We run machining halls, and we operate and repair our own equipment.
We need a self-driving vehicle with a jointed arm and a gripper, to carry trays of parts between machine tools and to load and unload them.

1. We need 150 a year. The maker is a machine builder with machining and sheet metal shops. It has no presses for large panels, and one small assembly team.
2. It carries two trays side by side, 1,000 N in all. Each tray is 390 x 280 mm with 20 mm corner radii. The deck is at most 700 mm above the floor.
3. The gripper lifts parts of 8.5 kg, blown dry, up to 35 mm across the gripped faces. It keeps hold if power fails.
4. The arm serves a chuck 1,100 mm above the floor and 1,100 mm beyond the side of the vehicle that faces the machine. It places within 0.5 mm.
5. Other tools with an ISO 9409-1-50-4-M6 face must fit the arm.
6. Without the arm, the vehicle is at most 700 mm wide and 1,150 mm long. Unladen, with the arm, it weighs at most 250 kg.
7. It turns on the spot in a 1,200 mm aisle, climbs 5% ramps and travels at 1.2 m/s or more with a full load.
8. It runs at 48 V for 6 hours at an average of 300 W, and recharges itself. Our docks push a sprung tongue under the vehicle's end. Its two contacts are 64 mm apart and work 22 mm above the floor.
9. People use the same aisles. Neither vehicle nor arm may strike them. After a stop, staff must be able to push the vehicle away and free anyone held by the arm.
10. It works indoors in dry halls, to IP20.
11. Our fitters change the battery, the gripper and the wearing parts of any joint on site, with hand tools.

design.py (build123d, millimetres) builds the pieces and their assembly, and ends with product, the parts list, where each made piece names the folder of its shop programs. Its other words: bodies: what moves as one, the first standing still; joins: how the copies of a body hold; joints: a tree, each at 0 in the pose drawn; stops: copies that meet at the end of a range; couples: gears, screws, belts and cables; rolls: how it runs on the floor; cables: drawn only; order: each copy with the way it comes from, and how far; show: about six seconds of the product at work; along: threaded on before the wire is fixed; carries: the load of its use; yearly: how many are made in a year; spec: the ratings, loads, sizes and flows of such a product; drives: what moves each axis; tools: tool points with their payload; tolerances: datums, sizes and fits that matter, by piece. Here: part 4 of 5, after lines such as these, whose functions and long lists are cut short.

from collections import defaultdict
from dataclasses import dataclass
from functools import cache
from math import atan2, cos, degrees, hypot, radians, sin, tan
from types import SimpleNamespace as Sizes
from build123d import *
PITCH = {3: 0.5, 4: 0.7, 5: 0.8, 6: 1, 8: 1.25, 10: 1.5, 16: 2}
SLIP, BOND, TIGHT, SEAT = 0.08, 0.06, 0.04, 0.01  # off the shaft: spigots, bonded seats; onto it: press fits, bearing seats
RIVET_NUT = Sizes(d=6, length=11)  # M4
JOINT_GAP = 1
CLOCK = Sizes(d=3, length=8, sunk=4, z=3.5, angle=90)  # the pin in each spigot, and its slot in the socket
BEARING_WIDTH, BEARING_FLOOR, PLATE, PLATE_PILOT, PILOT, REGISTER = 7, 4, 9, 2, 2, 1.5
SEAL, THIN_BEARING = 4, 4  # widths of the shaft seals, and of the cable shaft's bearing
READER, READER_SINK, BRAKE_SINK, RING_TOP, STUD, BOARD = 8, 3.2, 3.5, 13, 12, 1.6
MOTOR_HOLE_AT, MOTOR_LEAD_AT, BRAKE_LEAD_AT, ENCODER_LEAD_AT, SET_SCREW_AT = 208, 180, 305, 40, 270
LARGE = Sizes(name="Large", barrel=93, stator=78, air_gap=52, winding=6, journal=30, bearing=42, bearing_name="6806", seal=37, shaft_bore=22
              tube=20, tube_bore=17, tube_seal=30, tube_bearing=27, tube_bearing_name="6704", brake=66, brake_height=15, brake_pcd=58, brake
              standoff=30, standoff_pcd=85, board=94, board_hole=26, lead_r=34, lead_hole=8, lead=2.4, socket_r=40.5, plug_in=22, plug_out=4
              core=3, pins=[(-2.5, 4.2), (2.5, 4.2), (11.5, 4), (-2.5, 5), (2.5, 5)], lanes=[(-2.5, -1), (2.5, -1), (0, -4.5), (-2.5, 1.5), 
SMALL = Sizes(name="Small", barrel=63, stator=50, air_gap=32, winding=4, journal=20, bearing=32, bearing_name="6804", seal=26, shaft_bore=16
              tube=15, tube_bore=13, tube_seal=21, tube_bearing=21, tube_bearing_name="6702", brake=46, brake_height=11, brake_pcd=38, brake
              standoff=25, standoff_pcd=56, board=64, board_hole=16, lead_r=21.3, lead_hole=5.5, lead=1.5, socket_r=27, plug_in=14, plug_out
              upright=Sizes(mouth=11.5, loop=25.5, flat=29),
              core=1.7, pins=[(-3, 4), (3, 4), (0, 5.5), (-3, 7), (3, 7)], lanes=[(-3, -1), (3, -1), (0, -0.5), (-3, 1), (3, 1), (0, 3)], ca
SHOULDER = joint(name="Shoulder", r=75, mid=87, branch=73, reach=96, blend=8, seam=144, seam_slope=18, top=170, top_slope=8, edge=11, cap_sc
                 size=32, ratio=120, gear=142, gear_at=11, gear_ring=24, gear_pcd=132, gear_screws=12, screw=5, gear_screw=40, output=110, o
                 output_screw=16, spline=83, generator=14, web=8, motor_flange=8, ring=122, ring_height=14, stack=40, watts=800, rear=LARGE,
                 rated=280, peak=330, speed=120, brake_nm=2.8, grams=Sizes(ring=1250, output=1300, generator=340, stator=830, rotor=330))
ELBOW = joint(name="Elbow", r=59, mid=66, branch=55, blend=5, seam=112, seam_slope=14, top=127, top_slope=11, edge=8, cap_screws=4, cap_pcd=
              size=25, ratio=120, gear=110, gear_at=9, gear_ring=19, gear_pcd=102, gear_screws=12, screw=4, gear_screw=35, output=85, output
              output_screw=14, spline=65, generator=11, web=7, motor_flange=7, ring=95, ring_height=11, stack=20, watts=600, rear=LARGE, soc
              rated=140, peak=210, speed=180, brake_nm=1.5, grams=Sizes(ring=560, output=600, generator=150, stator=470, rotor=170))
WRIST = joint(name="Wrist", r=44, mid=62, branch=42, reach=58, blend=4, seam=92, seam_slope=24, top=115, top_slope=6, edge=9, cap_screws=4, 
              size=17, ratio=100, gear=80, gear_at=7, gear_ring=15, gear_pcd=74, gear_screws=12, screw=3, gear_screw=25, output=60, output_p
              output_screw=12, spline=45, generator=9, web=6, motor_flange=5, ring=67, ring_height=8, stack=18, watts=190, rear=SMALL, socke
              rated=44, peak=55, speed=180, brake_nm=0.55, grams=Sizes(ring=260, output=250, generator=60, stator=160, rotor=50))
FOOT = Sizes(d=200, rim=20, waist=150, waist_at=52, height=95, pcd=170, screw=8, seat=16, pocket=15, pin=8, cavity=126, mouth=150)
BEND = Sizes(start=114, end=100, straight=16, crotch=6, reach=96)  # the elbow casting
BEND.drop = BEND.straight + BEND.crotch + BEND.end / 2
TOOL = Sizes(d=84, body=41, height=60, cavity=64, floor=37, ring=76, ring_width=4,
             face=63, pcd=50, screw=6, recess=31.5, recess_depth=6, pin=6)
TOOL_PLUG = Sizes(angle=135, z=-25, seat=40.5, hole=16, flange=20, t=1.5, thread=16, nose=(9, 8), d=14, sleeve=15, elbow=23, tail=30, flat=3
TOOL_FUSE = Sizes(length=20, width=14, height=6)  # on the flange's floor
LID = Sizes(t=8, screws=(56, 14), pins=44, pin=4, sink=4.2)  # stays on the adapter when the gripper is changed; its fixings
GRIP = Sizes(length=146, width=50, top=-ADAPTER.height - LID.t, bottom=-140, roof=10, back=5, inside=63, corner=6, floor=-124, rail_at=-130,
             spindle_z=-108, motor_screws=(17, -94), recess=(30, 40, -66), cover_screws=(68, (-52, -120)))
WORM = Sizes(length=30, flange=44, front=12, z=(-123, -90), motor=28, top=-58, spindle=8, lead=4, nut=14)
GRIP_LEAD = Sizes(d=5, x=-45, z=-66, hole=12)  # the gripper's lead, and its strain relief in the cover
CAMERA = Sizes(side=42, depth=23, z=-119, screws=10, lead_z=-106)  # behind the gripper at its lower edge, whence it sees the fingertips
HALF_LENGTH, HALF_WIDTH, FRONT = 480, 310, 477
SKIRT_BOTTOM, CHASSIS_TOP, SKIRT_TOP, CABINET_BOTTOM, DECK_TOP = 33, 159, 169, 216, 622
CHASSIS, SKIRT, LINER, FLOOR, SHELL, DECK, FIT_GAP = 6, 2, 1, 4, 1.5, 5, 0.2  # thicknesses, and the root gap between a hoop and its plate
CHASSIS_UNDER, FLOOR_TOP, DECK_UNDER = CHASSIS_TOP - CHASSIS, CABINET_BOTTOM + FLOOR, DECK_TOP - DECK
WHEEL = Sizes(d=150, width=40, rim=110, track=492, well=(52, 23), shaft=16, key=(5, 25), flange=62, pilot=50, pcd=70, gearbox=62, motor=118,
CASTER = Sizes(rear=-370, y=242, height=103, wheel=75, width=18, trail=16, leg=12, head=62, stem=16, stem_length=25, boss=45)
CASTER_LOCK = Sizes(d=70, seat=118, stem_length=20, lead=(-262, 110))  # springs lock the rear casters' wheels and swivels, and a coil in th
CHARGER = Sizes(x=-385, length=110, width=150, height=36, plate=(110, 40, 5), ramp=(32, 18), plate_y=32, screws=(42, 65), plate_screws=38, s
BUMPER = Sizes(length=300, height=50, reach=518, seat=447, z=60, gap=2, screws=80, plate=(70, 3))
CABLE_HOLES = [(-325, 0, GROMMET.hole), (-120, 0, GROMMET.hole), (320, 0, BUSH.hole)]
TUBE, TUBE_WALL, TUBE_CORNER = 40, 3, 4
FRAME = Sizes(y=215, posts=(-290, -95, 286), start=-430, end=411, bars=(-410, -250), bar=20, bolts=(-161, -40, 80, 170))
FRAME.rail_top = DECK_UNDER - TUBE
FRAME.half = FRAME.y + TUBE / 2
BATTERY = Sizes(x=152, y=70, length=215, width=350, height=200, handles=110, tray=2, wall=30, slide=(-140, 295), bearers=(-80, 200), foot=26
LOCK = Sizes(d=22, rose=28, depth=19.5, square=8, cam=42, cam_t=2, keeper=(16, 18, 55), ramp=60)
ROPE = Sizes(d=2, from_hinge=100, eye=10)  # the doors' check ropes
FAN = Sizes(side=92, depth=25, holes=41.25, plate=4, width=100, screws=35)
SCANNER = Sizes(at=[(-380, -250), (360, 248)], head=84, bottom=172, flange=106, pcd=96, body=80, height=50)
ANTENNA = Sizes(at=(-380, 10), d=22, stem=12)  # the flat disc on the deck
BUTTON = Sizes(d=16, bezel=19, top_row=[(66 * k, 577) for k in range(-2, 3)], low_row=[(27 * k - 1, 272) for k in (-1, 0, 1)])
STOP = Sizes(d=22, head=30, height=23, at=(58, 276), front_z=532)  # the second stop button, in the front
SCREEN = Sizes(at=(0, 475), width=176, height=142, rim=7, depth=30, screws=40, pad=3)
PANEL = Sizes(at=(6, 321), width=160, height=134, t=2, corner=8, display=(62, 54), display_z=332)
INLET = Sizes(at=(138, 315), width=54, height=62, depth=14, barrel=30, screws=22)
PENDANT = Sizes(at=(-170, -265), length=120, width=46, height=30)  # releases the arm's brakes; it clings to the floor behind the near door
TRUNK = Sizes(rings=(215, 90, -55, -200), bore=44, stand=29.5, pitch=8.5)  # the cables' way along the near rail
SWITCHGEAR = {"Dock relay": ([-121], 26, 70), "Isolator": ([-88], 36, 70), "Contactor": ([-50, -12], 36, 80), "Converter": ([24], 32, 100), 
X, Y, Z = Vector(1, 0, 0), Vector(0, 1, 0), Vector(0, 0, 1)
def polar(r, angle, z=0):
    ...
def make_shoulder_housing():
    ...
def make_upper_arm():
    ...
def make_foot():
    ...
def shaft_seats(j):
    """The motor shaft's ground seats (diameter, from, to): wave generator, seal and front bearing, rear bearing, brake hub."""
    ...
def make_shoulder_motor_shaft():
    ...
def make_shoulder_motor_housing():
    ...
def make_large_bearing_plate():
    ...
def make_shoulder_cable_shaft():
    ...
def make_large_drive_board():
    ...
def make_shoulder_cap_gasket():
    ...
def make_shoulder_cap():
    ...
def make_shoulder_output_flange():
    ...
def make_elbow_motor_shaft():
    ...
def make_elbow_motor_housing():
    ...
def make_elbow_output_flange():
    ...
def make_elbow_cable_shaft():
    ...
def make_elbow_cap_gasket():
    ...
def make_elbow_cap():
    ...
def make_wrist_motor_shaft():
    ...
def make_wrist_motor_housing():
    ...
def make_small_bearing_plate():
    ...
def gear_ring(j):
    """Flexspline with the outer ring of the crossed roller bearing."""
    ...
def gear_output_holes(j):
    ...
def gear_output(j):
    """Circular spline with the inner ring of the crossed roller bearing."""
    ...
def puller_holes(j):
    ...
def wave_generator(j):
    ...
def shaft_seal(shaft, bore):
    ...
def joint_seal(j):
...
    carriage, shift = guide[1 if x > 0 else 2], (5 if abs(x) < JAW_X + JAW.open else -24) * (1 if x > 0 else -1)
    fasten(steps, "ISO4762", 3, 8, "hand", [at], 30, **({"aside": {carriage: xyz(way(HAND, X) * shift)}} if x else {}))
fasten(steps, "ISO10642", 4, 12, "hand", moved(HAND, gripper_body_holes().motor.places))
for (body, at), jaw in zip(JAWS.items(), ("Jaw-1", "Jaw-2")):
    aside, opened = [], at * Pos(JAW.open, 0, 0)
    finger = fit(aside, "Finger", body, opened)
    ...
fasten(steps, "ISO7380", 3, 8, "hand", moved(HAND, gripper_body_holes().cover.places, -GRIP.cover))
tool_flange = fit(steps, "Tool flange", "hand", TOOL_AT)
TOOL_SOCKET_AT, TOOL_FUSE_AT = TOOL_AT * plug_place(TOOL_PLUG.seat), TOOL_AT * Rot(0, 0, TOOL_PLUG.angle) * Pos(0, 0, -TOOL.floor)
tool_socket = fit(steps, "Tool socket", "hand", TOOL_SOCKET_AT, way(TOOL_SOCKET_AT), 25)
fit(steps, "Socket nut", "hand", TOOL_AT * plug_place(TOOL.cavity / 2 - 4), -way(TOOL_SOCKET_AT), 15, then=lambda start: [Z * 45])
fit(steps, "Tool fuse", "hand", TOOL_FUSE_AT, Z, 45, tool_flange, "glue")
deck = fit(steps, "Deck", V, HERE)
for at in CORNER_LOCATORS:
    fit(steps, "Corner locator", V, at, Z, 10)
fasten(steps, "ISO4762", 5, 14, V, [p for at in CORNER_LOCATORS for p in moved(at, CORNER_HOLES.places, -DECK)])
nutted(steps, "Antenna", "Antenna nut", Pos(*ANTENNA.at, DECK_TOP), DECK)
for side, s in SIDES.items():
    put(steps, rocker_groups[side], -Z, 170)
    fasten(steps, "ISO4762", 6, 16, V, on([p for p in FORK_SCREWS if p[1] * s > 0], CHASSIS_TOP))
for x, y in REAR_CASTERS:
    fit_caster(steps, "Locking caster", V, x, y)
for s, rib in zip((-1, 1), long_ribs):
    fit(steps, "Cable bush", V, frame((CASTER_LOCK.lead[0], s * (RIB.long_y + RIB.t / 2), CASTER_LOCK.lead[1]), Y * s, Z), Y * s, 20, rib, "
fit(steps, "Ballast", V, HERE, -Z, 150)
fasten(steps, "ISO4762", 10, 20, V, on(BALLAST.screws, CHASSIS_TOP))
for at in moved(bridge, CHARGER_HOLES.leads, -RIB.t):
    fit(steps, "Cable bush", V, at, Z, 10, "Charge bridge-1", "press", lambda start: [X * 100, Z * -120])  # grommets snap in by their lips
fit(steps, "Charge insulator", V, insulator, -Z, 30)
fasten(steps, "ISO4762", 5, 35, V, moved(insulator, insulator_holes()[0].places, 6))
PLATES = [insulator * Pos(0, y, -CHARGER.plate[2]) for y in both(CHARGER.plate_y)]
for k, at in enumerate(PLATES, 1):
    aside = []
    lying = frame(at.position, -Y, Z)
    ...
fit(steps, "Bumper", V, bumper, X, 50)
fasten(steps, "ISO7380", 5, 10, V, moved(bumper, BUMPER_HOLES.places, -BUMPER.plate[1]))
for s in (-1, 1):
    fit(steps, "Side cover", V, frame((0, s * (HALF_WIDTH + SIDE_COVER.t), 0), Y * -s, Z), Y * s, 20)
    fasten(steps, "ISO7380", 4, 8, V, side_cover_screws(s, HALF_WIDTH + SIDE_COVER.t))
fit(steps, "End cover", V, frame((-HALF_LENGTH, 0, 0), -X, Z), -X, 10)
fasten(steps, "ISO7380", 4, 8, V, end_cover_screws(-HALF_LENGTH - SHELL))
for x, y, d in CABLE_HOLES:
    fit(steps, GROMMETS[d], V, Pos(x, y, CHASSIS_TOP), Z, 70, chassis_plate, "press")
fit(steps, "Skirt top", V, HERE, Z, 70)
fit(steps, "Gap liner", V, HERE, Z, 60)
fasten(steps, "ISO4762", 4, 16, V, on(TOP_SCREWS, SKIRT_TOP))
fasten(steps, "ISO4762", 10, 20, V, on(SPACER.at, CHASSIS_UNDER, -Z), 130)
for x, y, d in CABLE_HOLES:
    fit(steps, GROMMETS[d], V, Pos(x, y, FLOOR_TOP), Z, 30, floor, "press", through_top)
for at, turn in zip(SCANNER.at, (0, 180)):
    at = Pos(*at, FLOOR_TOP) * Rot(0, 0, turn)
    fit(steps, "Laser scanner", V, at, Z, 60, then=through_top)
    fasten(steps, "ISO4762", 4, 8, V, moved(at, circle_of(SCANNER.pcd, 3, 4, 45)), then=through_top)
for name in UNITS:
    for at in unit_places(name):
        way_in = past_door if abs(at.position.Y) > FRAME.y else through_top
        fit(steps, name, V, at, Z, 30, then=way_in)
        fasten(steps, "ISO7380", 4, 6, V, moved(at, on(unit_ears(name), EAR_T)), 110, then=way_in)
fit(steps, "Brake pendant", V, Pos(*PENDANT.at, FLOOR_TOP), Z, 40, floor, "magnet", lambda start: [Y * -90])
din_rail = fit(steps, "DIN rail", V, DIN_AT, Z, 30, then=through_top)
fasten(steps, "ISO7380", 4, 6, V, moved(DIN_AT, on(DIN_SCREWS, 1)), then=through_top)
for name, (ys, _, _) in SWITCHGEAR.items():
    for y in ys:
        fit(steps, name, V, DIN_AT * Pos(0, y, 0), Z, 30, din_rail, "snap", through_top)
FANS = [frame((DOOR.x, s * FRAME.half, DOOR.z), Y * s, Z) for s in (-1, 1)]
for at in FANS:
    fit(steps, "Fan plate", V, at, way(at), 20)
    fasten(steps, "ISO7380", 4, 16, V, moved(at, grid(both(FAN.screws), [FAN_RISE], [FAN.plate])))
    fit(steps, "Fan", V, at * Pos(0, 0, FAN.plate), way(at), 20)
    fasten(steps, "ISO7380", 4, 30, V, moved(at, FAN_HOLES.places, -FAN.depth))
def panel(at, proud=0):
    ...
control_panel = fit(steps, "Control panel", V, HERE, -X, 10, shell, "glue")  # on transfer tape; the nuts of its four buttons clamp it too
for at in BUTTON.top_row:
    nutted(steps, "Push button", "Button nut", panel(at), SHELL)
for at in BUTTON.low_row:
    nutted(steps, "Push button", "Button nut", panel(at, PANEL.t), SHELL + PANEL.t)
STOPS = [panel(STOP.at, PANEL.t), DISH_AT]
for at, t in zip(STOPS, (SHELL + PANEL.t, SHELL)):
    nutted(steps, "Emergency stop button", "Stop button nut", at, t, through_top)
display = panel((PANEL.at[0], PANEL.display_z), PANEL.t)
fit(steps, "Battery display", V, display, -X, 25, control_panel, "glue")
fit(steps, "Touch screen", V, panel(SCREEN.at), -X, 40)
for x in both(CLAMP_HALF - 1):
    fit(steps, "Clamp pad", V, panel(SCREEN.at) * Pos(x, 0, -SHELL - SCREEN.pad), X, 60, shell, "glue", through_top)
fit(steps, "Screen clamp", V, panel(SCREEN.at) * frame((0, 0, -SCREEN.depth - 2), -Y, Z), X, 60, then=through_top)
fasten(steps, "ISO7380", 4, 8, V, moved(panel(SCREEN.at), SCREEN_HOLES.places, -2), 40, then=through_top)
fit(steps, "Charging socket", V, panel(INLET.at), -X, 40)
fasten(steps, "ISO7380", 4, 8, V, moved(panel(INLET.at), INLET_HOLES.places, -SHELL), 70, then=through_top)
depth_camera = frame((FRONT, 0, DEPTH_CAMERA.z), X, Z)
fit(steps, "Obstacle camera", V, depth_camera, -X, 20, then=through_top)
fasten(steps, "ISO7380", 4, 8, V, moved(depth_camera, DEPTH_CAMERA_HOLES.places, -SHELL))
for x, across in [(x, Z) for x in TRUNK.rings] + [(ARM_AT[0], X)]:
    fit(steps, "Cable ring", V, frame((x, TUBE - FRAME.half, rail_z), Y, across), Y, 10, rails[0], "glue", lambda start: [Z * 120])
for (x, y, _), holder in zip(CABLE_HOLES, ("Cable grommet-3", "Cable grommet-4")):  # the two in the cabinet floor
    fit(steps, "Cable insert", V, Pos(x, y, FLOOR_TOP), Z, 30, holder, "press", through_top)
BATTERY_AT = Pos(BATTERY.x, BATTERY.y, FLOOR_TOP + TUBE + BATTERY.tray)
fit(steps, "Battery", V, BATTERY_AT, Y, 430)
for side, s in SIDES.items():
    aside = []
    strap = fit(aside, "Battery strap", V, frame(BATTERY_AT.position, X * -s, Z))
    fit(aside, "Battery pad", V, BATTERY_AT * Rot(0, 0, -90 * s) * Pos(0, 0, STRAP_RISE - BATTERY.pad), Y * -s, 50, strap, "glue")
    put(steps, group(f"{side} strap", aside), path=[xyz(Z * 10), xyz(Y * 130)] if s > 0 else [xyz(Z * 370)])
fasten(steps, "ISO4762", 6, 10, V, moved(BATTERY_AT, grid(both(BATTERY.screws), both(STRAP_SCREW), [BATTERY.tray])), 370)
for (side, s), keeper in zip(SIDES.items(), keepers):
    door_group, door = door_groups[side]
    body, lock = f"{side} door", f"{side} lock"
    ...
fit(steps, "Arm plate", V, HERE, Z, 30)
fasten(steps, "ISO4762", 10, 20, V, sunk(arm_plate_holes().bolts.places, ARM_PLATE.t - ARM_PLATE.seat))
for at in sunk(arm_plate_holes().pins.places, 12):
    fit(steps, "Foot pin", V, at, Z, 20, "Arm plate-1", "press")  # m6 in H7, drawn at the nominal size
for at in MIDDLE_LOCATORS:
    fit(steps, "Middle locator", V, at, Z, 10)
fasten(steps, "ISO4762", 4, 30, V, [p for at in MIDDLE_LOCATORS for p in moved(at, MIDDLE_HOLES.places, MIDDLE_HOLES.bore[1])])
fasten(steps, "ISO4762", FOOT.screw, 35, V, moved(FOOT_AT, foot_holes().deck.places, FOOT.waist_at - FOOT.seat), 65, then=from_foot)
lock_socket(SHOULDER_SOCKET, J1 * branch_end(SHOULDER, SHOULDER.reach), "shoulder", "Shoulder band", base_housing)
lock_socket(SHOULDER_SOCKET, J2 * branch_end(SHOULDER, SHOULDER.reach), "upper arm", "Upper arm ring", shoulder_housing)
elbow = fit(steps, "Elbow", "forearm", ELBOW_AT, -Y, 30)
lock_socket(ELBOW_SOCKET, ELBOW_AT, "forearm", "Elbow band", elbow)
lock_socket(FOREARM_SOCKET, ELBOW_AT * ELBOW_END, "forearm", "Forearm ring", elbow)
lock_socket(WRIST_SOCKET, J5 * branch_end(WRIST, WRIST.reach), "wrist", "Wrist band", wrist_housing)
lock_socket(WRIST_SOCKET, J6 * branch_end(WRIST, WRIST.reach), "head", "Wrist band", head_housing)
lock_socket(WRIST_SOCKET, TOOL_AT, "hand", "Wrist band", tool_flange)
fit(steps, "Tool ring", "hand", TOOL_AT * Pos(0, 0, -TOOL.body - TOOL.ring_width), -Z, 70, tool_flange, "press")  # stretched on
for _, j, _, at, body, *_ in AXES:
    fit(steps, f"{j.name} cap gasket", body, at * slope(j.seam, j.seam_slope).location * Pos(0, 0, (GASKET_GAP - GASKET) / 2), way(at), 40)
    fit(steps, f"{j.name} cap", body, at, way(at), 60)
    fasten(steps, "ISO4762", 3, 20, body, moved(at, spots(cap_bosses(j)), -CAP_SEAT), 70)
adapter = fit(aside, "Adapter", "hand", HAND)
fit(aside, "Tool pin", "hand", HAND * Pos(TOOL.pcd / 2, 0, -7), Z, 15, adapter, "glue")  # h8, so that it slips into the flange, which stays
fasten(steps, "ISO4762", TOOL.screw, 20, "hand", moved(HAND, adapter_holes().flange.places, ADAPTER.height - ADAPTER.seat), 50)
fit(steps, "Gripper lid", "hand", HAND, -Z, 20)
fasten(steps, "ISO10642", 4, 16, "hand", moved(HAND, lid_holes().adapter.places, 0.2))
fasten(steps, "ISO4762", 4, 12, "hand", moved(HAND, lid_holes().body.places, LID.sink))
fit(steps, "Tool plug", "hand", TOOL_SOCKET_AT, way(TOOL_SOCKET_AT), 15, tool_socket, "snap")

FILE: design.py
# ================================================================ wiring
# Rails: the battery gives 48 V, 60 A peak, on 10 mm2 leads through the isolator and its 63 A fuse. The first button of the low row switches the battery's own main switch on and off.
# The plus goes on through two safety contactors in series, the minus straight, to the terminal block, whose fused ways feed two wheel drives and, through the arm relay, the arm supply (25 A each).
# The isolator's 10 A way and its minus pole feed the converter, which gives 24 V, 10 A on 2 x 1.5 mm2; fused at 4 A a way, it runs controller, safety controller and fans, and through them scanners, router and panel.
# The socket goes straight to the battery's charge port (30 A fuse), where a charger wakes a flat pack. The plates reach that port through the dock relay, which the controller closes only at the dock.
# Stop buttons, bumper and scanners reach the safety controller in two channels. It works both contactors and both channels of the arm relay, and reads their mirror contacts before each start.
# A yellow lead to each wheel drive carries safe torque off, the wheel's encoder and 24 V for logic, wheel brake and caster lock; that to the arm supply has its chopper drain the arm's bus for a second after the relay opens.
# The arm has power only while the vehicle stands and the scanners' fields, 4 m round its base, are clear. A person in a field starts a ramp; after 0.4 s the arm relay opens, whatever the joints have done,
# so that motors and brake coils are dead and the springs hold the arm. On the move, a field makes the wheels ramp down and stand, which the safety controller watches by their encoders.
# A stop button ramps all down within 1 s, and the bumper at 2 m/s2, at which the laden vehicle's rear casters stay down; then torque goes off, the contactors drop and the brakes close.
# Where the fields are muted, at dock and machine, the safety controller allows 0.15 m/s, from which the bumper stops the vehicle in 15 mm; its middle has room for the 37 mm from 0.3 m/s.
# There it also stops the vehicle when the wheels turn against each other, since the sides have no bumper.
# With the contactors open, holding the second button of the low row frees the wheel brakes and caster locks alone, so that the vehicle can be pushed with its arm locked.
# The arm's brakes are freed one at a time from the pendant, held on its cord beyond the arm's reach. Its button lets 48 V from the isolator's 2 A way, ahead of the contactors, onto the arm's bus: 0.45 A for one coil and all boards.
# The chosen joint's board shorts its windings as a damper and lifts its brake; if the joint sinks 1 degree, the brake closes until the next press.
# The controller keeps the base's ramps under 100 N m, which the braked wheels and the locked rear casters hold, and the tool under 1 m/s; the scanners' data reach it through the safety controller.
# The harness is loose single cores, which bear the joints' twist: 48 V, and a CAN pair ended with 120 ohms in arm supply and gripper. The arm supply's electronic fuse (15 A, 30 A for a second) guards all of it.
# To the elbow each pole is 2.5 mm2 on XT30 plugs, with the plus on the pin so marked (2). Beyond it, where three wrists and the gripper draw 12.7 A, each pole is two cores of 0.75 mm2 on two Micro-Fit contacts of 8.5 A.
# A resettable fuse in the tool flange, which trips at 2.7 A, guards the tool's 5 A socket and lead.
# The XT30 plugs pass through the cable shafts, whose mouths are chamfered; at the wrists the crimped contacts pass first, and then click into their plug.
# Each joint's board drives its own motor (three cores: 1.5 mm2, 20 A peak on a 30 A plug; 0.5 mm2, 6 A on 8.5 A at the wrists), brake (two leads) and encoder reader.
# These leads hang in a loop beside the motor, so that they are plugged with the board lifted out.
# The camera's lead runs beside the harness; its coupler in each housing, the braided sleeve in each shaft, the coils of the pendant's cord and the plugs of the leads are left undrawn
# Each wheel drive reaches motor, brake and encoder by one hybrid cable, and the caster lock on its side by a blue one from its brake output. The red and black leads are single cores; every other cable holds all the conductors of its unit.
cables = []


def cable(d, colour, *corners):
    """A cable through corners (body, point), each rounded to a little over three diameters."""
    points, through = [Vector(p) for _, p in corners], []
    ways = [(b - a).normalized() for a, b in zip(points, points[1:])]
    for (body, _), p, a, b in zip(corners, points, ways[:1] + ways, ways + ways[-1:]):
        back = 3.15 * d * tan(radians(a.get_angle(b)) / 2)
        for q, heading in ((p - a * back, a), (p + b * back, b)) if back > 0.3 else ((p, (a + b).normalized()),):
            if not through or (q - Vector(through[-1][1])).length > 0.8:
                through.append([body, xyz(q), xyz(heading)])
    cables.append({"d": d, "finish": f"{colour} rubber", "through": through})


def fixed(*points):
    return [(V, p) for p in points]


def overhead(d, colour, a, b, level):
    """From one socket that faces up to another, by way of a level above both."""
    cable(d, colour, *fixed(a, (a.X, a.Y, level), (b.X, b.Y, level), b))


def to_panel(d, colour, a, at, depth):
    """From a socket that faces up to the back of a part in the panel or the front."""
    back, lead = point(at, 0, 0, -depth), point(at, 0, 0, -depth - 25)
    level = max(back.Z, a.Z + 60)
    cable(d, colour, *fixed(a, (a.X, a.Y, level), *([(lead.X, lead.Y, level)] if level > back.Z else []), lead, back))


def socket(name, k, copy=0):
    return point(unit_places(name)[copy], *socket_x(name, k, SOCKETS[name]))


def terminal(name, x, y=0, copy=0):
    ys, _, height = SWITCHGEAR[name]
    return point(DIN_AT, x, ys[copy] + y, height + 4)


def battery_socket(k, row):
    return point(BATTERY_AT, 10 + 18 * k, 55 + 20 * row, BATTERY.height + 10)


def up(p, height=60):
    return [p, p + Z * height]


def behind(at, depth):
    return [point(at, 0, 0, -depth - 30), point(at, 0, 0, -depth)]


LANES = iter([(0, 0, 0)] + [polar(TRUNK.pitch * r, start + 60 * k) for r, start in ((1, 0), (3**0.5, 30), (2, 0)) for k in range(6)])


def by_trunk(d, colour, start, x_in, x_out, end):
    """From the front or the battery to the rear, in a lane of its own through the rings on the near rail."""
    y, z, _ = next(LANES)
    cable(d, colour, *fixed(*start, *[(x, TUBE + TRUNK.stand - FRAME.half + y, rail_z + z) for x in (x_in, x_out)], *end))


FRONT_IN, BATTERY_IN, DRIVE_OUT, MIDDLE_OUT, REAR_OUT = 260, 150, 20, -90, -230
OVER_BATTERY = BATTERY_AT.position.Z + BATTERY.height + 48
for k, colour in enumerate(("red", "black")):
    overhead(6, colour, battery_socket(k, 0), terminal("Isolator", -30, 8 - 16 * k), OVER_BATTERY)
    overhead(6, colour, battery_socket(k, 1), terminal("Dock relay", -30, 5 - 10 * k), OVER_BATTERY + 8)
overhead(6, "red", terminal("Isolator", 30, 8), terminal("Contactor", 30), 360)
overhead(6, "red", terminal("Contactor", -30), terminal("Contactor", -30, 0, 1), 360)
overhead(6, "red", terminal("Contactor", 30, 0, 1), terminal("Terminal block", 30), 360)
overhead(6, "black", terminal("Isolator", 22, -8), terminal("Terminal block", 22), 375)
overhead(4, "red", terminal("Isolator", 12), terminal("Converter", 12), 385)
overhead(4, "black", terminal("Isolator", 17, -8), terminal("Converter", 17), 385)
overhead(7, "blue", terminal("Converter", -12), terminal("Terminal block", 0, 12), 365)
overhead(4, "blue", terminal("Terminal block", 34, 14), terminal("Safety controller", 34), 365)
for k in (0, 1):
    overhead(3, "yellow", terminal("Safety controller", 6 * k - 8, -12), terminal("Contactor", 6 * k - 8, 0, k), 395)
by_trunk(8, "orange", up(terminal("Terminal block", -32, 12), 110), BATTERY_IN, MIDDLE_OUT, up(socket("Arm relay", 2))[::-1])
overhead(8, "orange", socket("Arm relay", 0), socket("Arm supply", 3), 325)
by_trunk(4, "yellow", up(terminal("Safety controller", -26, 0)), BATTERY_IN, MIDDLE_OUT, up(socket("Arm supply", 4))[::-1])
by_trunk(5, "blue", up(terminal("Terminal block", -14, 12), 110), BATTERY_IN, MIDDLE_OUT, up(socket("Controller", 9))[::-1])
by_trunk(4, "green", up(terminal("Safety controller", -32, -12)), BATTERY_IN, MIDDLE_OUT, up(socket("Controller", 8))[::-1])
by_trunk(3, "purple", up(battery_socket(2, 0), 40), BATTERY_IN, MIDDLE_OUT, up(socket("Controller", 11))[::-1])
by_trunk(4, "grey", behind(depth_camera, 28)[::-1], FRONT_IN, MIDDLE_OUT, up(socket("Controller", 3))[::-1])
overhead(3, "grey", socket("Controller", 10), terminal("Dock relay", 0), 365)
overhead(6, "orange", socket("Arm supply", 2), socket("Braking resistor", 0), 340)
overhead(4, "purple", socket("Controller", 5), socket("Arm supply", 1), 350)
for k, (side, s) in enumerate(SIDES.items()):
    feeds = ((7, "orange", terminal("Terminal block", -32 + 14 * k, -10), 4 * k), (4, "yellow", terminal("Safety controller", -20 + 6 * k, -12), 1 + 2 * k))
    for d, colour, a, n in feeds:
        if s < 0:
            overhead(d, colour, a, socket("Wheel drive", n, k), 410)
        else:
            by_trunk(d, colour, up(a, 90), BATTERY_IN, DRIVE_OUT, up(socket("Wheel drive", n, k))[::-1])
    overhead(4, "purple", socket("Controller", 7 - k), socket("Wheel drive", 2, k), 370 + 10 * k)
    top, plug, x = socket("Wheel drive", 4 - 4 * k, k), point(motor_at[side], 0, 0, 12 - WHEEL.gearbox - WHEEL.motor) - X * 38, CABLE_HOLES[1][0]
    cable(8, "orange", *fixed(top, (top.X, top.Y, 365), (x, s * 12, 365), (x, s * 12, CHASSIS_UNDER)), *[(f"{side} rocker", p) for p in ((x, s * 12, plug.Z), plug - X * 20, plug)])
    a, (rib_x, z), coil = socket("Wheel drive", 3 - 2 * k, k), CASTER_LOCK.lead, Vector(CASTER.rear + CASTER_LOCK.d / 2, s * CASTER.y, CASTER.height)
    cable(4, "blue", *fixed(a, (a.X, a.Y, 390), (x - 14, s * 6, 390), (x - 14, s * 6, z), (rib_x, s * 60, z), (rib_x, s * 180, z), coil + X * 50, coil))
    fan, a = point(FANS[k], 0, -FAN.side / 2, FAN.plate + FAN.depth / 2), terminal("Terminal block", 8 + 6 * k, -12)
    to_fan = [(fan.X, s * 195, 340), (fan.X, fan.Y, 340), fan]
    cable(3, "black", *fixed(a, (a.X, a.Y, 350), *to_fan)) if s < 0 else by_trunk(3, "black", up(a, 110), BATTERY_IN, DRIVE_OUT, to_fan)
    lug, x = point(PLATES[k], 0, 0, CHARGER.plate[2] + CHARGER.stud), CABLE_HOLES[0][0]
    by_trunk(6, ("black", "red")[k], up(terminal("Dock relay", 30, 10 * k - 5), 110), DRIVE_OUT - 25, REAR_OUT, [(x, s * 10, 330), (x, s * 10, 115), (lug.X, lug.Y, 115), lug])
rear_scanner, front_scanner = (Vector(*at, FLOOR_TOP + SCANNER.height) for at in SCANNER.at)
by_trunk(5, "yellow", up(terminal("Safety controller", -8, 0)), BATTERY_IN, REAR_OUT, [(rear_scanner.X, -120, 400), *up(rear_scanner, 60)[::-1]])
overhead(5, "yellow", terminal("Safety controller", -32, 16), front_scanner, 405)
a = terminal("Safety controller", -20, 16)
cable(4, "yellow", *fixed(a, (a.X, a.Y, 440), (330, -100, STOP.front_z), *behind(STOPS[1], 42)))
by_trunk(4, "yellow", up(terminal("Safety controller", -14, 0)), BATTERY_IN, REAR_OUT, behind(STOPS[0], 42))
a, hole = terminal("Safety controller", -26, 16), CABLE_HOLES[2]
cable(4, "yellow", *fixed(a, (a.X, a.Y, 370), (hole[0], 0, 370), (hole[0], 0, BUMPER.z), (RIB_FRONT - 3, 0, BUMPER.z)))
by_trunk(7, "orange", up(battery_socket(2, 1), 40), BATTERY_IN, REAR_OUT, behind(panel(INLET.at), 30))
by_trunk(3, "grey", up(battery_socket(3, 0), 40), BATTERY_IN, REAR_OUT, behind(display, 16))
power_button, release_button, reset_button = (panel(at, PANEL.t) for at in BUTTON.low_row)
by_trunk(3, "grey", up(battery_socket(3, 1), 40), BATTERY_IN, REAR_OUT, behind(power_button, 30))
by_trunk(3, "yellow", up(terminal("Safety controller", -2, 0)), BATTERY_IN, REAR_OUT, behind(release_button, 30))
by_trunk(4, "yellow", up(terminal("Safety controller", 4, 0)), BATTERY_IN, MIDDLE_OUT, up(socket("Arm relay", 1))[::-1])
by_trunk(3, "red", up(terminal("Isolator", 0, 8), 110), DRIVE_OUT - 25, MIDDLE_OUT, up(socket("Arm supply", 6))[::-1])
a, cord = socket("Arm supply", 5), Vector(*PENDANT.at, FLOOR_TOP + PENDANT.height / 2) - X * (PENDANT.length / 2)
cable(5, "yellow", *fixed(a, (a.X, a.Y, 400), (cord.X - 20, cord.Y, 400), cord - X * 20, cord))
to_panel(2, "grey", socket("Controller", 0), reset_button, 30)
to_panel(5, "grey", socket("Controller", 4), panel((SCREEN.at[0], SCREEN.at[1] - 45)), SCREEN.depth)
overhead(4, "green", socket("Controller", 2), socket("Router", 1), 345)
overhead(3, "grey", socket("Controller", 1), socket("Speaker", 0), 335)
a = socket("Router", 0)
cable(3, "black", *fixed(a, (a.X, a.Y, 480), (*ANTENNA.at, 540), (*ANTENNA.at, DECK_TOP - 16)))
for at in BUTTON.top_row:
    a, back = socket("Controller", 0), point(panel(at), 0, 0, -30)
    cable(2, "grey", *fixed(a, (a.X, a.Y, 520), (back.X + 10, back.Y, 520), back + X * 10, back))


CAMERA_LANE = -1


def through_shaft(axis, k):
    """A core's way from the output's side along a hollow shaft to the board's inner plug, or (the camera's lead) over the board and out by the branch."""
    _, j, _, at, body, out_body, *_ = axis
    r, lane = j.rear, j.rear.lanes[k]
    if k == CAMERA_LANE:
        z, over = r.camera
        rest = [(*p, j.board_at + z) for p in (lane, *over)] + [(*over[-1], j.mid)]
    else:
        x, z = r.pins[k]
        rest = [(*lane, j.board_at + z), *([(x, r.plug - r.plug_in - 2, j.board_at + z)] if x != lane[0] else []), (x, -r.plug_in, j.board_at + z)]
    return [(out_body, point(at, *lane, j.tube_from - 1)), *[(body, point(at, *p)) for p in [(*lane, j.reader_at - 12), *rest]]]


def from_board(axis, k):
    """From the board's outer plug down to the middle of the branch."""
    _, j, _, at, body, *_ = axis
    r, (x, z) = j.rear, j.rear.pins[k]
    corners = [(x, r.plug_out, j.board_at + z)]
    if r.upright:
        y, z = r.plug_out + r.pins[2][1] - z, r.upright.loop
        corners = [(x, y, j.board_at + level) for level in (r.upright.mouth, z)]
        x *= 2 if y < r.plug_out else 1  # the inner row's cores pass beside the outer row's
    return [(body, point(at, *p)) for p in (*corners, (x, r.drop, j.board_at + z), (x, r.drop, j.mid))]


def up_to_arm(a, k):
    return fixed(a, (a.X, a.Y, 460), point(FOOT_AT, *LARGE.lanes[k], 510 - DECK_TOP))


def round_elbow(k):
    return "forearm", point(ELBOW_AT, 3 * k - 4.5, 0, -BEND.drop)


def to_tool_socket(k):
    lane = way(J6, (*SMALL.lanes[k], 0))
    across = way(TOOL_SOCKET_AT, X)
    return [("hand", point(TOOL_AT, 0, 0, TOOL_PLUG.z) + lane), ("hand", point(TOOL_SOCKET_AT, lane.dot(across), 0, -TOOL_PLUG.thread))]


def in_hand(*points):
    return [("hand", point(HAND, *p)) for p in points]


A1, A2, A3, A4, A5, A6 = AXES
for k, colour in enumerate(("red", "black", "green", "red", "black")):
    thick, thin = (2, 2) if colour == "green" else (LARGE.core, SMALL.core)
    if k < 3:
        cable(thick, colour, *up_to_arm(socket("Arm supply", 0) + X * (3 * k - 3), k), *through_shaft(A1, k))
        cable(thick, colour, *from_board(A1, k), *through_shaft(A2, k))
        cable(thick, colour, *from_board(A2, k), *from_board(A3, k)[::-1])
    cable(thin, colour, *through_shaft(A3, k)[::-1], round_elbow(k), *from_board(A4, k)[::-1])
    cable(thin, colour, *through_shaft(A4, k)[::-1], *from_board(A5, k)[::-1])
    cable(thin, colour, *through_shaft(A5, k)[::-1], *from_board(A6, k)[::-1])
    to_fuse = [("hand", point(J6, *SMALL.lanes[k], TOOL_FUSE.height - TOOL.floor - JOINT_GAP))]
    cable(thin, colour, *through_shaft(A6, k)[::-1], *(to_fuse if colour == "red" else to_tool_socket(k)))
a, b = point(TOOL_FUSE_AT, TOOL_FUSE.length / 2, 0, TOOL_FUSE.height - 1), point(TOOL_SOCKET_AT, 0, -5, -TOOL_PLUG.thread)
cable(SMALL.core, "red", ("hand", a), ("hand", b))
camera_lead = [through_shaft(axis, CAMERA_LANE) for axis in AXES]
cable(3, "grey", *up_to_arm(socket("Controller", 12), CAMERA_LANE), *camera_lead[0], *camera_lead[1], *camera_lead[2][::-1], round_elbow(CAMERA_LANE), *[c for lead in camera_lead[3:] for c in lead[::-1]],
      *to_tool_socket(CAMERA_LANE))
# The gripper's lead brings power, bus and the camera's cores, which leave it behind the strain relief.
x, z, beside = GRIP_LEAD.x, GRIP_LEAD.z, WORM.front + 3
cable(GRIP_LEAD.d, "black", ("hand", point(TOOL_SOCKET_AT, 0, -TOOL_PLUG.tail, TOOL_PLUG.elbow)), *in_hand((x, -x, z), (x, -4, z), (-WORM.motor / 2, -4, z)))
cable(3, "grey", *in_hand((x, GRIP.width / 2 - 7, z), (x, 4, z), (x + 12, 4, z - 18), (-WORM.motor / 2, beside, z - 18), (0, beside, z - 18), (0, beside, CAMERA.lead_z), (0, GRIP.width / 2, CAMERA.lead_z)))
for _, j, _, at, body, *_ in AXES:
    r, beside = j.rear, j.rear.barrel / 2 + 4
    lead = lambda *corners: [(body, point(at, *polar(radius, angle, z))) for radius, angle, z in corners]
    step, turn = degrees(r.lead / beside) * 1.1, 3.2 * r.lead + 1
    for k in (-1, 0, 1):
        hole, out, back, low = r.lead_r + r.lead * (0.35 if k else -0.55), MOTOR_HOLE_AT + k * step, MOTOR_LEAD_AT - k * step, j.brake_at - 16 - 1.1 * k * r.lead
        cable(r.lead, "red", *lead((hole, out - k * step / 3, j.plate_at - 2), (hole, out - k * step / 3, j.brake_at + turn), (beside, out, j.brake_at + turn), (beside, out, low), (beside, back, low),
                                   (beside, back, j.brake_at - 2), (r.socket_r, back, j.brake_at + turn + 3), (r.socket_r, back, j.board_at - 8)))
    for d, colour, angle, z, reach in ((1.2, "blue", BRAKE_LEAD_AT, j.brake_at + 6, 5), (1, "grey", ENCODER_LEAD_AT, j.reader_at + 2, 3)):
        start, low = angle - 20, j.brake_at - 16
        cable(d, colour, *lead((r.brake / 2, start, z), (beside, start, z), (beside, start, low), (beside, angle, low), (beside, angle, j.brake_at + 2), (r.socket_r, angle, j.brake_at + 10), (r.socket_r, angle, j.board_at - reach)))

# Each door's steel check rope hangs in a loop. It comes taut as the door meets the shell, and takes the hand's force.
for side, s in SIDES.items():
    fast, free = ROPE_AT[s] + Y * (s * ROPE.eye), Vector(ROPE_AT[s].X, s * (HALF_WIDTH - SHELL - ROPE.eye), rail_z)
    opened = free.rotate(Axis(HINGE_PINS[s], Z * -s), DOOR_OPEN)
    sag = Z * (((opened - fast).length - (free - fast).length) / 2 + 1.5 * ROPE.d)
    cable(ROPE.d, "grey", (V, fast), (V, (fast + free) / 2 - sag), (f"{side} door", free - sag), (f"{side} door", free))
    cables[-1]["finish"] = "stainless steel"


# ================================================================ product
WHITE, BLUE, BLACK, DARK, PALE = "white paint", "#b4c6e8 plastic", "#1c1c1e paint", "#3c3d40 paint", "#c9d6ee paint"
ALU, CAST, STEEL, SHEET = "aluminium 6061-T6", "aluminium A356", "mild steel S235", "steel DC01"


def made(material, finish, *names, folder=None):
    return {name: {"folder": folder or name.lower().replace(" ", "_"), "material": material, "finish": finish} for name in names}


def tapped(*patterns):
    return [{"male": False, "d": h.d, "pitch": PITCH[h.d], "from": xyz(p.position), "to": xyz(point(p, 0, 0, -h.depth))} for h in patterns for p in h.places]


def thread(male, d, pitch, z0, z1):
    return [{"male": male, "d": d, "pitch": pitch, "from": [0, 0, z0], "to": [0, 0, z1]}]


def bought(what, finish, material, grams, threads=None):
    return {"bought": what, "finish": finish, "material": material, "grams": grams, **({"threads": threads} if threads else {})}


pieces = {
    **made(CAST, WHITE, "Shoulder housing", "Upper arm", "Elbow", "Forearm", "Wrist housing"),
    **made(ALU, WHITE, "Foot", "Deck"),
    **made(ALU, "aluminium", "Tool flange"),
    **made(ALU, "aluminium", "Adapter", "Jaw", "Rocker", "Caster outrigger", "Pivot fork", "Arm plate", "Corner locator", "Middle locator"),
    **made(ALU, BLACK, "Gripper body", "Gripper lid", "Gripper cover", "Control panel"),
    **made("aluminium 7075-T6", PALE, "Finger"),
    **made("rubber NBR", "#c9d6ee rubber", "Finger pad"),
    **made("silicone", "white plastic", "Shoulder band", "Elbow band", "Wrist band"),
    **made("silicone", BLUE, "Upper arm ring", folder="shoulder_band"),
    **made("silicone", BLUE, "Forearm ring"),
    **made("silicone", "black rubber", "Tool ring"),
    **made("rubber EPDM", "black rubber", "Battery pad", "Clamp pad"),
    **made(STEEL, DARK, "Chassis plate", "Long rib", "Cross rib", "Caster boss", "Charge bridge", "Bumper plate", "Spacer post", "Ballast"),
    **made(STEEL, WHITE, "Cabinet floor", "Frame post", "Frame rail", "Cross tube", "Arm bar", "Deck bearer", "Battery bearer", "Shell rim", "Door jamb", "Door keeper"),
    **made(SHEET, WHITE, "Skirt", "End cover", "Cabinet shell", "Stop dish", "Door", "Battery tray"),
    **made(SHEET, DARK, "Gap wall"),
    **made(SHEET, "zinc steel", "Battery strap", "Fan plate", "Screen clamp", "Lock cam"),
    **made("ABS", "white plastic", "Skirt top", "Side cover"),
    **made("ABS", "#55565a plastic", "Gap liner"),
    **made("acetal (POM)", "black plastic", "Charge insulator"),
    **made("copper", "nickel", "Charging plate"),
    **made("steel C45", "blackened steel", "Pivot pin"),
    "Pivot clip": {"bought": f"DIN6799 {CLIP.groove}"},
    "Foot pin": {"bought": f"ISO2338 {FOOT.pin}x24"},
    "Tool pin": bought("parallel pin ISO 2338 6 h8 x 12", "steel", "steel", 2.6),
    "Lid pin": {"bought": f"ISO2338 {LID.pin}x10"},
    "Clocking pin": {"bought": f"ISO2338 {CLOCK.d}x{CLOCK.length}"},
    "Set screw": {"bought": "ISO4026 M3x4"},
    "Tool socket": bought(PLUG_UNIT := "keyed push-pull connector, 10 poles, 48 V 5 A: panel socket M16 x 1 and elbow plug", "nickel", "brass", 18, thread(True, TOOL_PLUG.hole, 1, 0, -TOOL_PLUG.thread)),
    "Tool plug": bought(PLUG_UNIT, "nickel", "brass", 32),
    "Tool fuse": bought("resettable fuse 72 V that holds 1.35 A and trips at 2.7 A, with leads, in an insulating sleeve", "yellow plastic", "PA6", 2),
    "Strain relief": bought("strain relief bush for a 5 mm cable and a 12 mm hole", "black plastic", "PA6", 1),
    "Socket nut": bought("panel nut M16 x 1", "zinc steel", "brass", 3, thread(False, TOOL_PLUG.hole, 1, 0, 4)),
    "Pivot bush": bought("flanged sintered bronze bush 16 x 20 x 16", "bronze", "sintered bronze", 15),
    "Cable bush": bought("push-in rubber grommet 24 x 12", "black rubber", "rubber EPDM", 3),
    "Cable grommet": bought("push-in rubber grommet 60 x 52", "black rubber", "rubber EPDM", 8),
    "Cable insert": bought("split rubber insert 52 x 7 for a cable grommet, with two holes of 11 and two of 5 mm to order", "black rubber", "rubber EPDM", 15),
    "Cable ring": bought("self-adhesive cable ring 44 mm that snaps open", "black plastic", "PA6", 4),
    "Contact stud": bought("crimp stud terminal M5 for 10 mm2", "nickel", "copper", 9, thread(True, 5, 0.8, 0, -CHARGER.plate[2])),
    "Skirt nut": {"bought": "CLINCH M4"},
    "Tray nut": {"bought": "CLINCH M6"},
    "Rivet nut": bought("countersunk blind rivet nut M4, knurled, 6 x 11", "zinc steel", "steel", 1.2, thread(False, 4, 0.7, -4, -RIVET_NUT.length)),
    "Wheel motor": bought(WHEEL_UNIT := "servo gear motor 48 V 400 W with planetary gearbox 15:1, 17 N m at its output, output bearings for 2 kN, safety encoder and holding brake", BLACK, "steel", 2700, tapped(GEARBOX_HOLES)),
    "Wheel shaft": bought(WHEEL_UNIT, "steel", "steel", 300, thread(False, 6, 1, SHAFT_END, SHAFT_END - 16)),
    "Wheel key": bought("parallel key DIN 6885 5 x 5 x 25", "steel", "steel", 6),
    "Drive wheel": bought("polyurethane drive wheel 150 x 40 on an aluminium hub, keyed bore 16", "dark grey rubber", "polyurethane", 1350),
    "Wheel washer": bought("shaft end washer 6.6 x 24 x 2", "zinc steel", "steel", 7),
    "Caster stem": bought(CASTER_UNIT := "twin-wheel swivel caster 75 mm, 200 kg, with ball bearings and a lock-patched stem M16", "zinc steel", "steel", 240,
                          thread(True, CASTER.stem, PITCH[CASTER.stem], CASTER.height, CASTER.height + CASTER.stem_length)),
    "Caster fork": bought(CASTER_UNIT, "zinc steel", "steel", 400),
    "Caster wheels": bought(CASTER_UNIT, "dark grey rubber", "polyurethane", 340),
    "Locking caster stem": bought(LOCKING_UNIT := "twin-wheel swivel caster 75 mm, 200 kg, with a spring-applied total lock of wheels and swivel, release coil 24 V 8 W, and a lock-patched stem M16", "zinc steel", "steel", 520,
                                  thread(True, CASTER.stem, PITCH[CASTER.stem], CASTER_LOCK.seat, CASTER_LOCK.seat + CASTER_LOCK.stem_length)),
    "Locking caster fork": bought(LOCKING_UNIT, "zinc steel", "steel", 440),
    "Locking caster wheels": bought(LOCKING_UNIT, "dark grey rubber", "polyurethane", 340),
    "Bumper": bought("foam safety bumper 300 x 50, 71 deep with 45 mm of travel, on an aluminium rail, two channels", "black rubber", "aluminium", 400, tapped(BUMPER_HOLES)),
    "Battery": bought("LiFePO4 battery 48 V 40 Ah with BMS, protection, thermistor, main switch with button input, fused charge port and plugs", "#2b4a7a paint", "steel", 20000),
    "Laser scanner": bought("safety laser scanner 24 V 4 W, 270 degrees, protective field 5.5 m", "black plastic", "PC", 600),
    "Obstacle camera": bought("3D obstacle camera 5 V 3 W", "black plastic", "aluminium", 90, tapped(DEPTH_CAMERA_HOLES)),
    "Wrist camera": bought("2.5D camera 5 V 2 W", BLACK, "aluminium", 60, tapped(CAMERA_HOLES)),
    "Controller": bought("integrated robot controller 24 V 45 W for vehicle, arm and vision, with I/O", DARK, "aluminium", 1700),
    "Arm supply": bought("arm supply 48 V 15 A, 30 A peak, with electronic fuse, precharge, brake chopper, safe stop input, and a 48 V 2 A rescue input that its pendant switches", "aluminium", "aluminium", 1100),
    "Arm relay": bought("two-channel safety power relay 40 A 80 V DC, two contacts in series with mirror contacts, coils 24 V 3 W with diodes", "yellow plastic", "PA6", 350),
    "Brake pendant": bought("hand-held brake release pendant 48 V with six-way axis selector, hold-to-run button, CAN port, magnet in its back and 3 m coiled cord", "yellow plastic", "ABS", 300),
    "Wheel drive": bought("servo drive 48 V 25 A with safe torque off, encoder output, brake output and 24 V auxiliary input", BLACK, "aluminium", 400),
    "Router": bought("wireless router 24 V 5 W", DARK, "aluminium", 180),
    "Speaker": bought("alarm speaker 24 V 3 W", "black plastic", "ABS", 100),
    "Braking resistor": bought("braking resistor 3 ohm 100 W, aluminium clad", "aluminium", "aluminium", 170),
    "DIN rail": bought("mounting rail EN 60715 35 x 7.5 x 280", "zinc steel", "steel", 97),
    "Isolator": bought("two-pole battery isolator switch 80 V DC with fuse 63 A and ways fused at 10 A and 2 A", "light grey plastic", "PA6", 250),
    "Contactor": bought("safety contactor 63 A 80 V DC with mirror contact, coil 24 V with diode", "dark grey plastic", "PA6", 350),
    "Dock relay": bought("two-pole relay 40 A 80 V DC, coil 24 V with diode", "dark grey plastic", "PA6", 160),
    "Terminal block": bought("distribution terminal block 76 A with fuses: three ways 48 V 25 A, four ways 24 V 4 A", "grey plastic", "PA6", 150),
    "Converter": bought("isolated DC converter 48 V to 24 V 240 W", "aluminium", "aluminium", 480),
    "Safety controller": bought("safety controller 24 V 4 W, two channels, with speed monitor", "yellow plastic", "PA6", 300),
    "Fan": bought("fan 92 x 25, 24 V 2 W, with guard and filter", "black plastic", "PBT", 95),
    "Push button": bought("lit push button 16 mm, 24 V", "#35d08a plastic", "PC", 12, thread(True, BUTTON.d, 1, 0, -14)),
    "Button nut": bought("panel nut M16 x 1", "zinc steel", "brass", 3, thread(False, BUTTON.d, 1, 0, 4)),
    "Emergency stop button": bought("emergency stop button 22 mm, 24 V, two channels", "#c8161a plastic", "PA6", 40, thread(True, STOP.d, 1, 0, -14)),
    "Stop button nut": bought("panel nut M22 x 1", "black plastic", "PA6", 2, thread(False, STOP.d, 1, 0, 4)),
    "Touch screen": bought("touch screen 8 inch, 24 V 8 W", "#4c4c50 plastic", "ABS", 600, tapped(SCREEN_HOLES)),
    "Battery display": bought("battery display 48 V 0.5 W with adhesive gasket", "#e6e6e6 plastic", "ABS", 40),
    "Charging socket": bought("charging socket 60 V 32 A with sprung cover", "#4a70dc plastic", "PA6", 70, tapped(INLET_HOLES)),
    "Antenna": bought("flat puck antenna 2.4 and 5 GHz", "white plastic", "ABS", 12, thread(True, ANTENNA.stem, 1, 0, -16)),
    "Antenna nut": bought("panel nut M12 x 1", "zinc steel", "brass", 2, thread(False, ANTENNA.stem, 1, 0, 4)),
    "Hinge leaf": bought("concealed weld-on cabinet hinge, frame half", WHITE, "steel", 50),
    "Hinge wing": bought("concealed weld-on cabinet hinge, door half", WHITE, "steel", 20),
    "Hinge pin": bought("concealed weld-on cabinet hinge, knurled pin 4 x 50", "zinc steel", "steel", 5),
    "Rope eye": bought("weld-on eye 16 x 18 x 4 for a 2 mm check rope", WHITE, "steel", 7),
    "Lock housing": bought("quarter-turn cabinet lock with detent", "chrome", "zinc", 35, thread(True, LOCK.d, 1.5, 0, -LOCK.depth + 1)),
    "Lock barrel": bought("quarter-turn cabinet lock with detent", "blackened steel", "zinc", 25, thread(False, 5, 0.8, 0.2 - LOCK.depth - LOCK.cam_t, 10.2 - LOCK.depth - LOCK.cam_t)),
    "Lock nut": bought("panel nut M22 x 1.5", "zinc steel", "steel", 8, thread(False, LOCK.d, 1.5, 0, 4)),
    "Gripper motor": bought(GRIP_UNIT := "worm gear motor 48 V 20 W with encoder and driver, on a two-ended lead screw Tr8 x 4, right and left", "steel", "steel", 260, tapped(WORM_HOLES)),
    "Gripper spindle": bought(GRIP_UNIT, "steel", "steel", 65),
    "Spindle nut": bought(GRIP_UNIT, "bronze", "bronze", 24),
    "Guide rail": bought("profile rail MGN12 x 144 with two MGN12H carriages", "steel", "steel", 94),
    "Guide carriage": bought("profile rail MGN12 x 144 with two MGN12H carriages", PALE, "steel", 54, tapped(CARRIAGE_HOLES)),

    **catalogue,
}
for j in (SHOULDER, ELBOW, WRIST):
    gear = f"strain wave reducer size {j.size}, {j.ratio}:1, hollow, with crossed roller bearing, SHG type, its wave generator bored to order"
    brake, heavy = f"spring-applied brake 48 V {j.rear.brake_watts} W, {j.brake_nm} N m", 3 if j.rear is LARGE else 1
    motor = f"frameless servo motor {j.rear.stator} x {j.stack}, 48 V {j.watts} W"
    pieces |= {
        **made(ALU, "aluminium", f"{j.name} motor housing", f"{j.name} output flange"),
        **made("alloy steel 42CrMo4", "steel", f"{j.name} motor shaft"),
        **made("stainless steel 304", "stainless steel", f"{j.name} cable shaft"),
        **made("ABS", "white plastic", f"{j.name} cap"),
        **made("rubber EPDM", "grey rubber", f"{j.name} cap gasket"),
        f"{j.name} gear flexspline": bought(gear, "steel", "steel", j.grams.ring),
        f"{j.name} gear output": bought(gear, "steel", "steel", j.grams.output, tapped(gear_output_holes(j))),
        f"{j.name} wave generator": bought(gear, "steel", "steel", j.grams.generator, tapped(puller_holes(j))),
        f"{j.name} stator": bought(motor, "copper", "steel", j.grams.stator),
        f"{j.name} rotor": bought(motor, "blackened steel", "steel", j.grams.rotor),
        f"{j.name} brake": bought(brake, "blackened steel", "steel", 80 * heavy, tapped(brake_holes(j.rear).reader)),
        f"{j.name} brake disc": bought(brake, "steel", "steel", 15 * heavy),
        f"{j.name} seal": bought(f"rotary lip seal NBR {j.output} x {j.gear}", "black rubber", "rubber NBR", round(j.gear**2 / 700)),
    }
for r, heavy in ((LARGE, 3), (SMALL, 1)):
    encoder = f"dual absolute magnetic ring encoder {r.brake} mm, 3.3 V, 19 bit"
    bearing, thin = f"deep groove ball bearing {r.bearing_name}-2Z/C3, {r.journal} x {r.bearing} x 7", f"deep groove ball bearing {r.tube_bearing_name}-2Z/C3, {r.tube} x {r.tube_bearing} x 4"
    pieces |= {
        **made(ALU, "aluminium", f"{r.name} bearing plate"),
        **made("FR4", "green plastic", f"{r.name} drive board"),
        f"{r.name} bearing outer ring": bought(bearing, "steel", "steel", 9 + 3 * heavy),
        f"{r.name} bearing inner ring": bought(bearing, "steel", "steel", 5 + heavy),
        f"{r.name} shim ring": bought(f"ground shim ring for the outer ring of a {r.bearing_name}, from a set 0.30 to 0.90 thick in steps of 0.02", "steel", "steel", 1),
        f"{r.name} cable bearing outer ring": bought(thin, "steel", "steel", 1 + heavy),
        f"{r.name} cable bearing inner ring": bought(thin, "steel", "steel", 1 + heavy / 3),
        f"{r.name} encoder reader": bought(encoder + ", reader in a magnetically screened metal case", "aluminium", "aluminium", 10 + 12 * heavy),
        f"{r.name} motor encoder ring": bought(encoder + ", motor ring", "blackened steel", "steel", 2 + heavy),
        f"{r.name} output encoder ring": bought(encoder + ", output ring", "blackened steel", "steel", 8 + heavy, tapped(set_screw_hole(r))),
        f"{r.name} motor seal": bought(f"rotary lip seal NBR {r.journal} x {r.seal} x {SEAL}", "black rubber", "rubber NBR", 1 + heavy),
        f"{r.name} cable shaft seal": bought(f"rotary lip seal NBR {r.tube} x {r.tube_seal} x {SEAL}", "black rubber", "rubber NBR", 1 + heavy),
        f"{r.name} lead sleeve": bought(f"silicone cable sleeve {r.lead_hole} x {r.lead_hole - 1.5}", "black rubber", "silicone", 0.1),
        f"{r.name} standoff": bought(f"hex standoff M3 x {r.standoff}, stud {STUD}", "brass", "brass", 5, thread(True, 3, 0.5, 0, -STUD) + thread(False, 3, 0.5, r.standoff, r.standoff - 7)),
    }

# Seats that are held closer than their process usually gives
tolerances = {"Jaw": {"features": [{"at": [0, 0, GRIP.spindle_z], "d": WORM.nut, "size": "H7"}]}}
for j in (SHOULDER, ELBOW, WRIST):
    seats = [{"at": [d / 2, 0, (a + b) / 2], "size": "js5"} for d, a, b in shaft_seats(j)]
    tolerances[f"{j.name} motor shaft"] = {"features": seats}
    tolerances[f"{j.name} cable shaft"] = {"features": [{"at": [(j.rear.tube - SEAT) / 2, 0, j.reader_at], "size": "js5"}]}
    tolerances[f"{j.name} motor housing"] = {"features": [{"at": [j.rear.bearing / 2, 0, j.floor - BEARING_WIDTH / 2], "size": "H6"},
                                                          {"at": [j.register / 2 - SEAT, 0, j.gear_end - REGISTER / 3], "size": "js6"}]}
for r in (LARGE, SMALL):
    tolerances[f"{r.name} bearing plate"] = {"features": [{"at": [r.bearing / 2, 0, BEARING_WIDTH / 2], "size": "H7"}]}


def placed(name, piece):
    return [at * piece for at in places[name]]


if __name__ == "__main__":
    assembly = Compound(children=[
        *placed("Skirt", make_skirt()),  # Skirt
        *placed("Skirt nut", clinch_nut(4)),  # Skirt nut
        *placed("Chassis plate", make_chassis_plate()),  # Chassis plate
        *placed("Long rib", make_long_rib()),  # Long rib
        *placed("Cross rib", make_cross_rib()),  # Cross rib
        *placed("Caster boss", make_caster_boss()),  # Caster boss
        *placed("Charge bridge", make_charge_bridge()),  # Charge bridge
        *placed("Bumper plate", make_bumper_plate()),  # Bumper plate
        *placed("Battery tray", make_battery_tray()),  # Battery tray
        *placed("Tray nut", clinch_nut(6)),  # Tray nut
        *placed("Cabinet floor", make_cabinet_floor()),  # Cabinet floor
        *placed("Spacer post", make_spacer_post()),  # Spacer post
        *placed("Battery bearer", make_battery_bearer()),  # Battery bearer
        *placed("Gap wall", make_gap_wall()),  # Gap wall
        *placed("Frame post", make_frame_post()),  # Frame post
        *placed("Frame rail", make_frame_rail()),  # Frame rail
        *placed("Cross tube", make_cross_tube()),  # Cross tube
        *placed("Arm bar", make_arm_bar()),  # Arm bar
        *placed("Deck bearer", make_deck_bearer()),  # Deck bearer
        *placed("Shell rim", make_shell_rim()),  # Shell rim
        *placed("Cabinet shell", make_cabinet_shell()),  # Cabinet shell
        *placed("Stop dish", make_stop_dish()),  # Stop dish
        *placed("Door jamb", make_door_jamb()),  # Door jamb
        *placed("Door keeper", make_door_keeper()),  # Door keeper
        *placed("Hinge leaf", make_hinge_leaf()),  # Hinge leaf
        *placed("Rope eye", make_rope_eye()),  # Rope eye
        *placed("Rivet nut", make_rivet_nut()),  # Rivet nut
        *placed("Rocker", make_rocker()),  # Rocker
        *placed("Pivot bush", make_pivot_bush()),  # Pivot bush
        *placed("Wheel motor", make_wheel_motor()),  # Wheel motor
        *placed("Wheel shaft", make_wheel_shaft()),  # Wheel shaft
        *placed("Wheel key", make_wheel_key()),  # Wheel key
        *placed("Drive wheel", make_drive_wheel()),  # Drive wheel
        *placed("Wheel washer", make_wheel_washer()),  # Wheel washer
        *placed("Pivot fork", make_pivot_fork()),  # Pivot fork
        *placed("Pivot pin", make_pivot_pin()),  # Pivot pin
        *placed("Pivot clip", make_pivot_clip()),  # Pivot clip
        *placed("Caster outrigger", make_caster_outrigger()),  # Caster outrigger
        *placed("Caster stem", make_caster_stem()),  # Caster stem
        *placed("Caster fork", make_caster_fork()),  # Caster fork
        *placed("Caster wheels", make_caster_wheels()),  # Caster wheels
        *placed("Locking caster stem", make_locking_caster_stem()),  # Locking caster stem
        *placed("Locking caster fork", make_caster_fork()),  # Locking caster fork
        *placed("Locking caster wheels", make_caster_wheels()),  # Locking caster wheels
        *placed("Door", make_door()),  # Door
        *placed("Hinge wing", make_hinge_wing()),  # Hinge wing
        *placed("Shoulder motor shaft", make_shoulder_motor_shaft()),  # Shoulder motor shaft
        *placed("Shoulder rotor", rotor(SHOULDER)),  # Shoulder rotor
        *placed("Shoulder motor housing", make_shoulder_motor_housing()),  # Shoulder motor housing
        *placed("Shoulder stator", stator(SHOULDER)),  # Shoulder stator
        *placed("Large motor seal", shaft_seal(LARGE.journal, LARGE.seal)),  # Large motor seal
        *placed("Large bearing outer ring", bearing_outer(LARGE)),  # Large bearing outer ring
        *placed("Large bearing inner ring", bearing_inner(LARGE)),  # Large bearing inner ring
        *placed("Large shim ring", shim_ring(LARGE)),  # Large shim ring
        *placed("Large bearing plate", make_large_bearing_plate()),  # Large bearing plate
        *placed("Large lead sleeve", lead_sleeve(LARGE)),  # Large lead sleeve
        *placed("Large standoff", standoff(LARGE)),  # Large standoff
        *placed("Shoulder brake", brake_body(SHOULDER.rear)),  # Shoulder brake
        *placed("Shoulder brake disc", brake_disc(SHOULDER.rear)),  # Shoulder brake disc
        *placed("Large motor encoder ring", motor_encoder_ring(LARGE)),  # Large motor encoder ring
        *placed("Foot", make_foot()),  # Foot
        *placed("Shoulder cable shaft", make_shoulder_cable_shaft()),  # Shoulder cable shaft
        *placed("Shoulder housing", make_shoulder_housing()),  # Shoulder housing
        *placed("Shoulder gear flexspline", gear_ring(SHOULDER)),  # Shoulder gear flexspline
        *placed("Shoulder gear output", gear_output(SHOULDER)),  # Shoulder gear output
        *placed("Shoulder wave generator", wave_generator(SHOULDER)),  # Shoulder wave generator
        *placed("Large cable shaft seal", shaft_seal(LARGE.tube, LARGE.tube_seal)),  # Large cable shaft seal
        *placed("Shoulder seal", joint_seal(SHOULDER)),  # Shoulder seal
        *placed("Large encoder reader", encoder_reader(LARGE)),  # Large encoder reader
        *placed("Large cable bearing outer ring", thin_bearing_outer(LARGE)),  # Large cable bearing outer ring
        *placed("Large cable bearing inner ring", thin_bearing_inner(LARGE)),  # Large cable bearing inner ring
        *placed("Large output encoder ring", output_encoder_ring(LARGE)),  # Large output encoder ring
        *placed("Set screw", make_set_screw()),  # Set screw
        *placed("Large drive board", make_large_drive_board()),  # Large drive board
        *placed("Shoulder cap gasket", make_shoulder_cap_gasket()),  # Shoulder cap gasket
        *placed("Shoulder cap", make_shoulder_cap()),  # Shoulder cap
        *placed("Shoulder output flange", make_shoulder_output_flange()),  # Shoulder output flange
        *placed("Clocking pin", dowel(CLOCK.d, CLOCK.length)),  # Clocking pin
        *placed("Elbow motor shaft", make_elbow_motor_shaft()),  # Elbow motor shaft
        *placed("Elbow rotor", rotor(ELBOW)),  # Elbow rotor
        *placed("Elbow motor housing", make_elbow_motor_housing()),  # Elbow motor housing
        *placed("Elbow stator", stator(ELBOW)),  # Elbow stator
        *placed("Elbow brake", brake_body(ELBOW.rear)),  # Elbow brake
        *placed("Elbow brake disc", brake_disc(ELBOW.rear)),  # Elbow brake disc
        *placed("Elbow output flange", make_elbow_output_flange()),  # Elbow output flange
        *placed("Elbow cable shaft", make_elbow_cable_shaft()),  # Elbow cable shaft
        *placed("Upper arm", make_upper_arm()),  # Upper arm
        *placed("Elbow gear flexspline", gear_ring(ELBOW)),  # Elbow gear flexspline
        *placed("Elbow gear output", gear_output(ELBOW)),  # Elbow gear output
        *placed("Elbow wave generator", wave_generator(ELBOW)),  # Elbow wave generator
        *placed("Elbow seal", joint_seal(ELBOW)),  # Elbow seal
        *placed("Elbow cap gasket", make_elbow_cap_gasket()),  # Elbow cap gasket
        *placed("Elbow cap", make_elbow_cap()),  # Elbow cap
        *placed("Wrist motor shaft", make_wrist_motor_shaft()),  # Wrist motor shaft
        *placed("Wrist rotor", rotor(WRIST)),  # Wrist rotor
        *placed("Wrist motor housing", make_wrist_motor_housing()),  # Wrist motor housing
        *placed("Wrist stator", stator(WRIST)),  # Wrist stator
        *placed("Small motor seal", shaft_seal(SMALL.journal, SMALL.seal)),  # Small motor seal
        *placed("Small bearing outer ring", bearing_outer(SMALL)),  # Small bearing outer ring
        *placed("Small bearing inner ring", bearing_inner(SMALL)),  # Small bearing inner ring
        *placed("Small shim ring", shim_ring(SMALL)),  # Small shim ring
        *placed("Small bearing plate", make_small_bearing_plate()),  # Small bearing plate
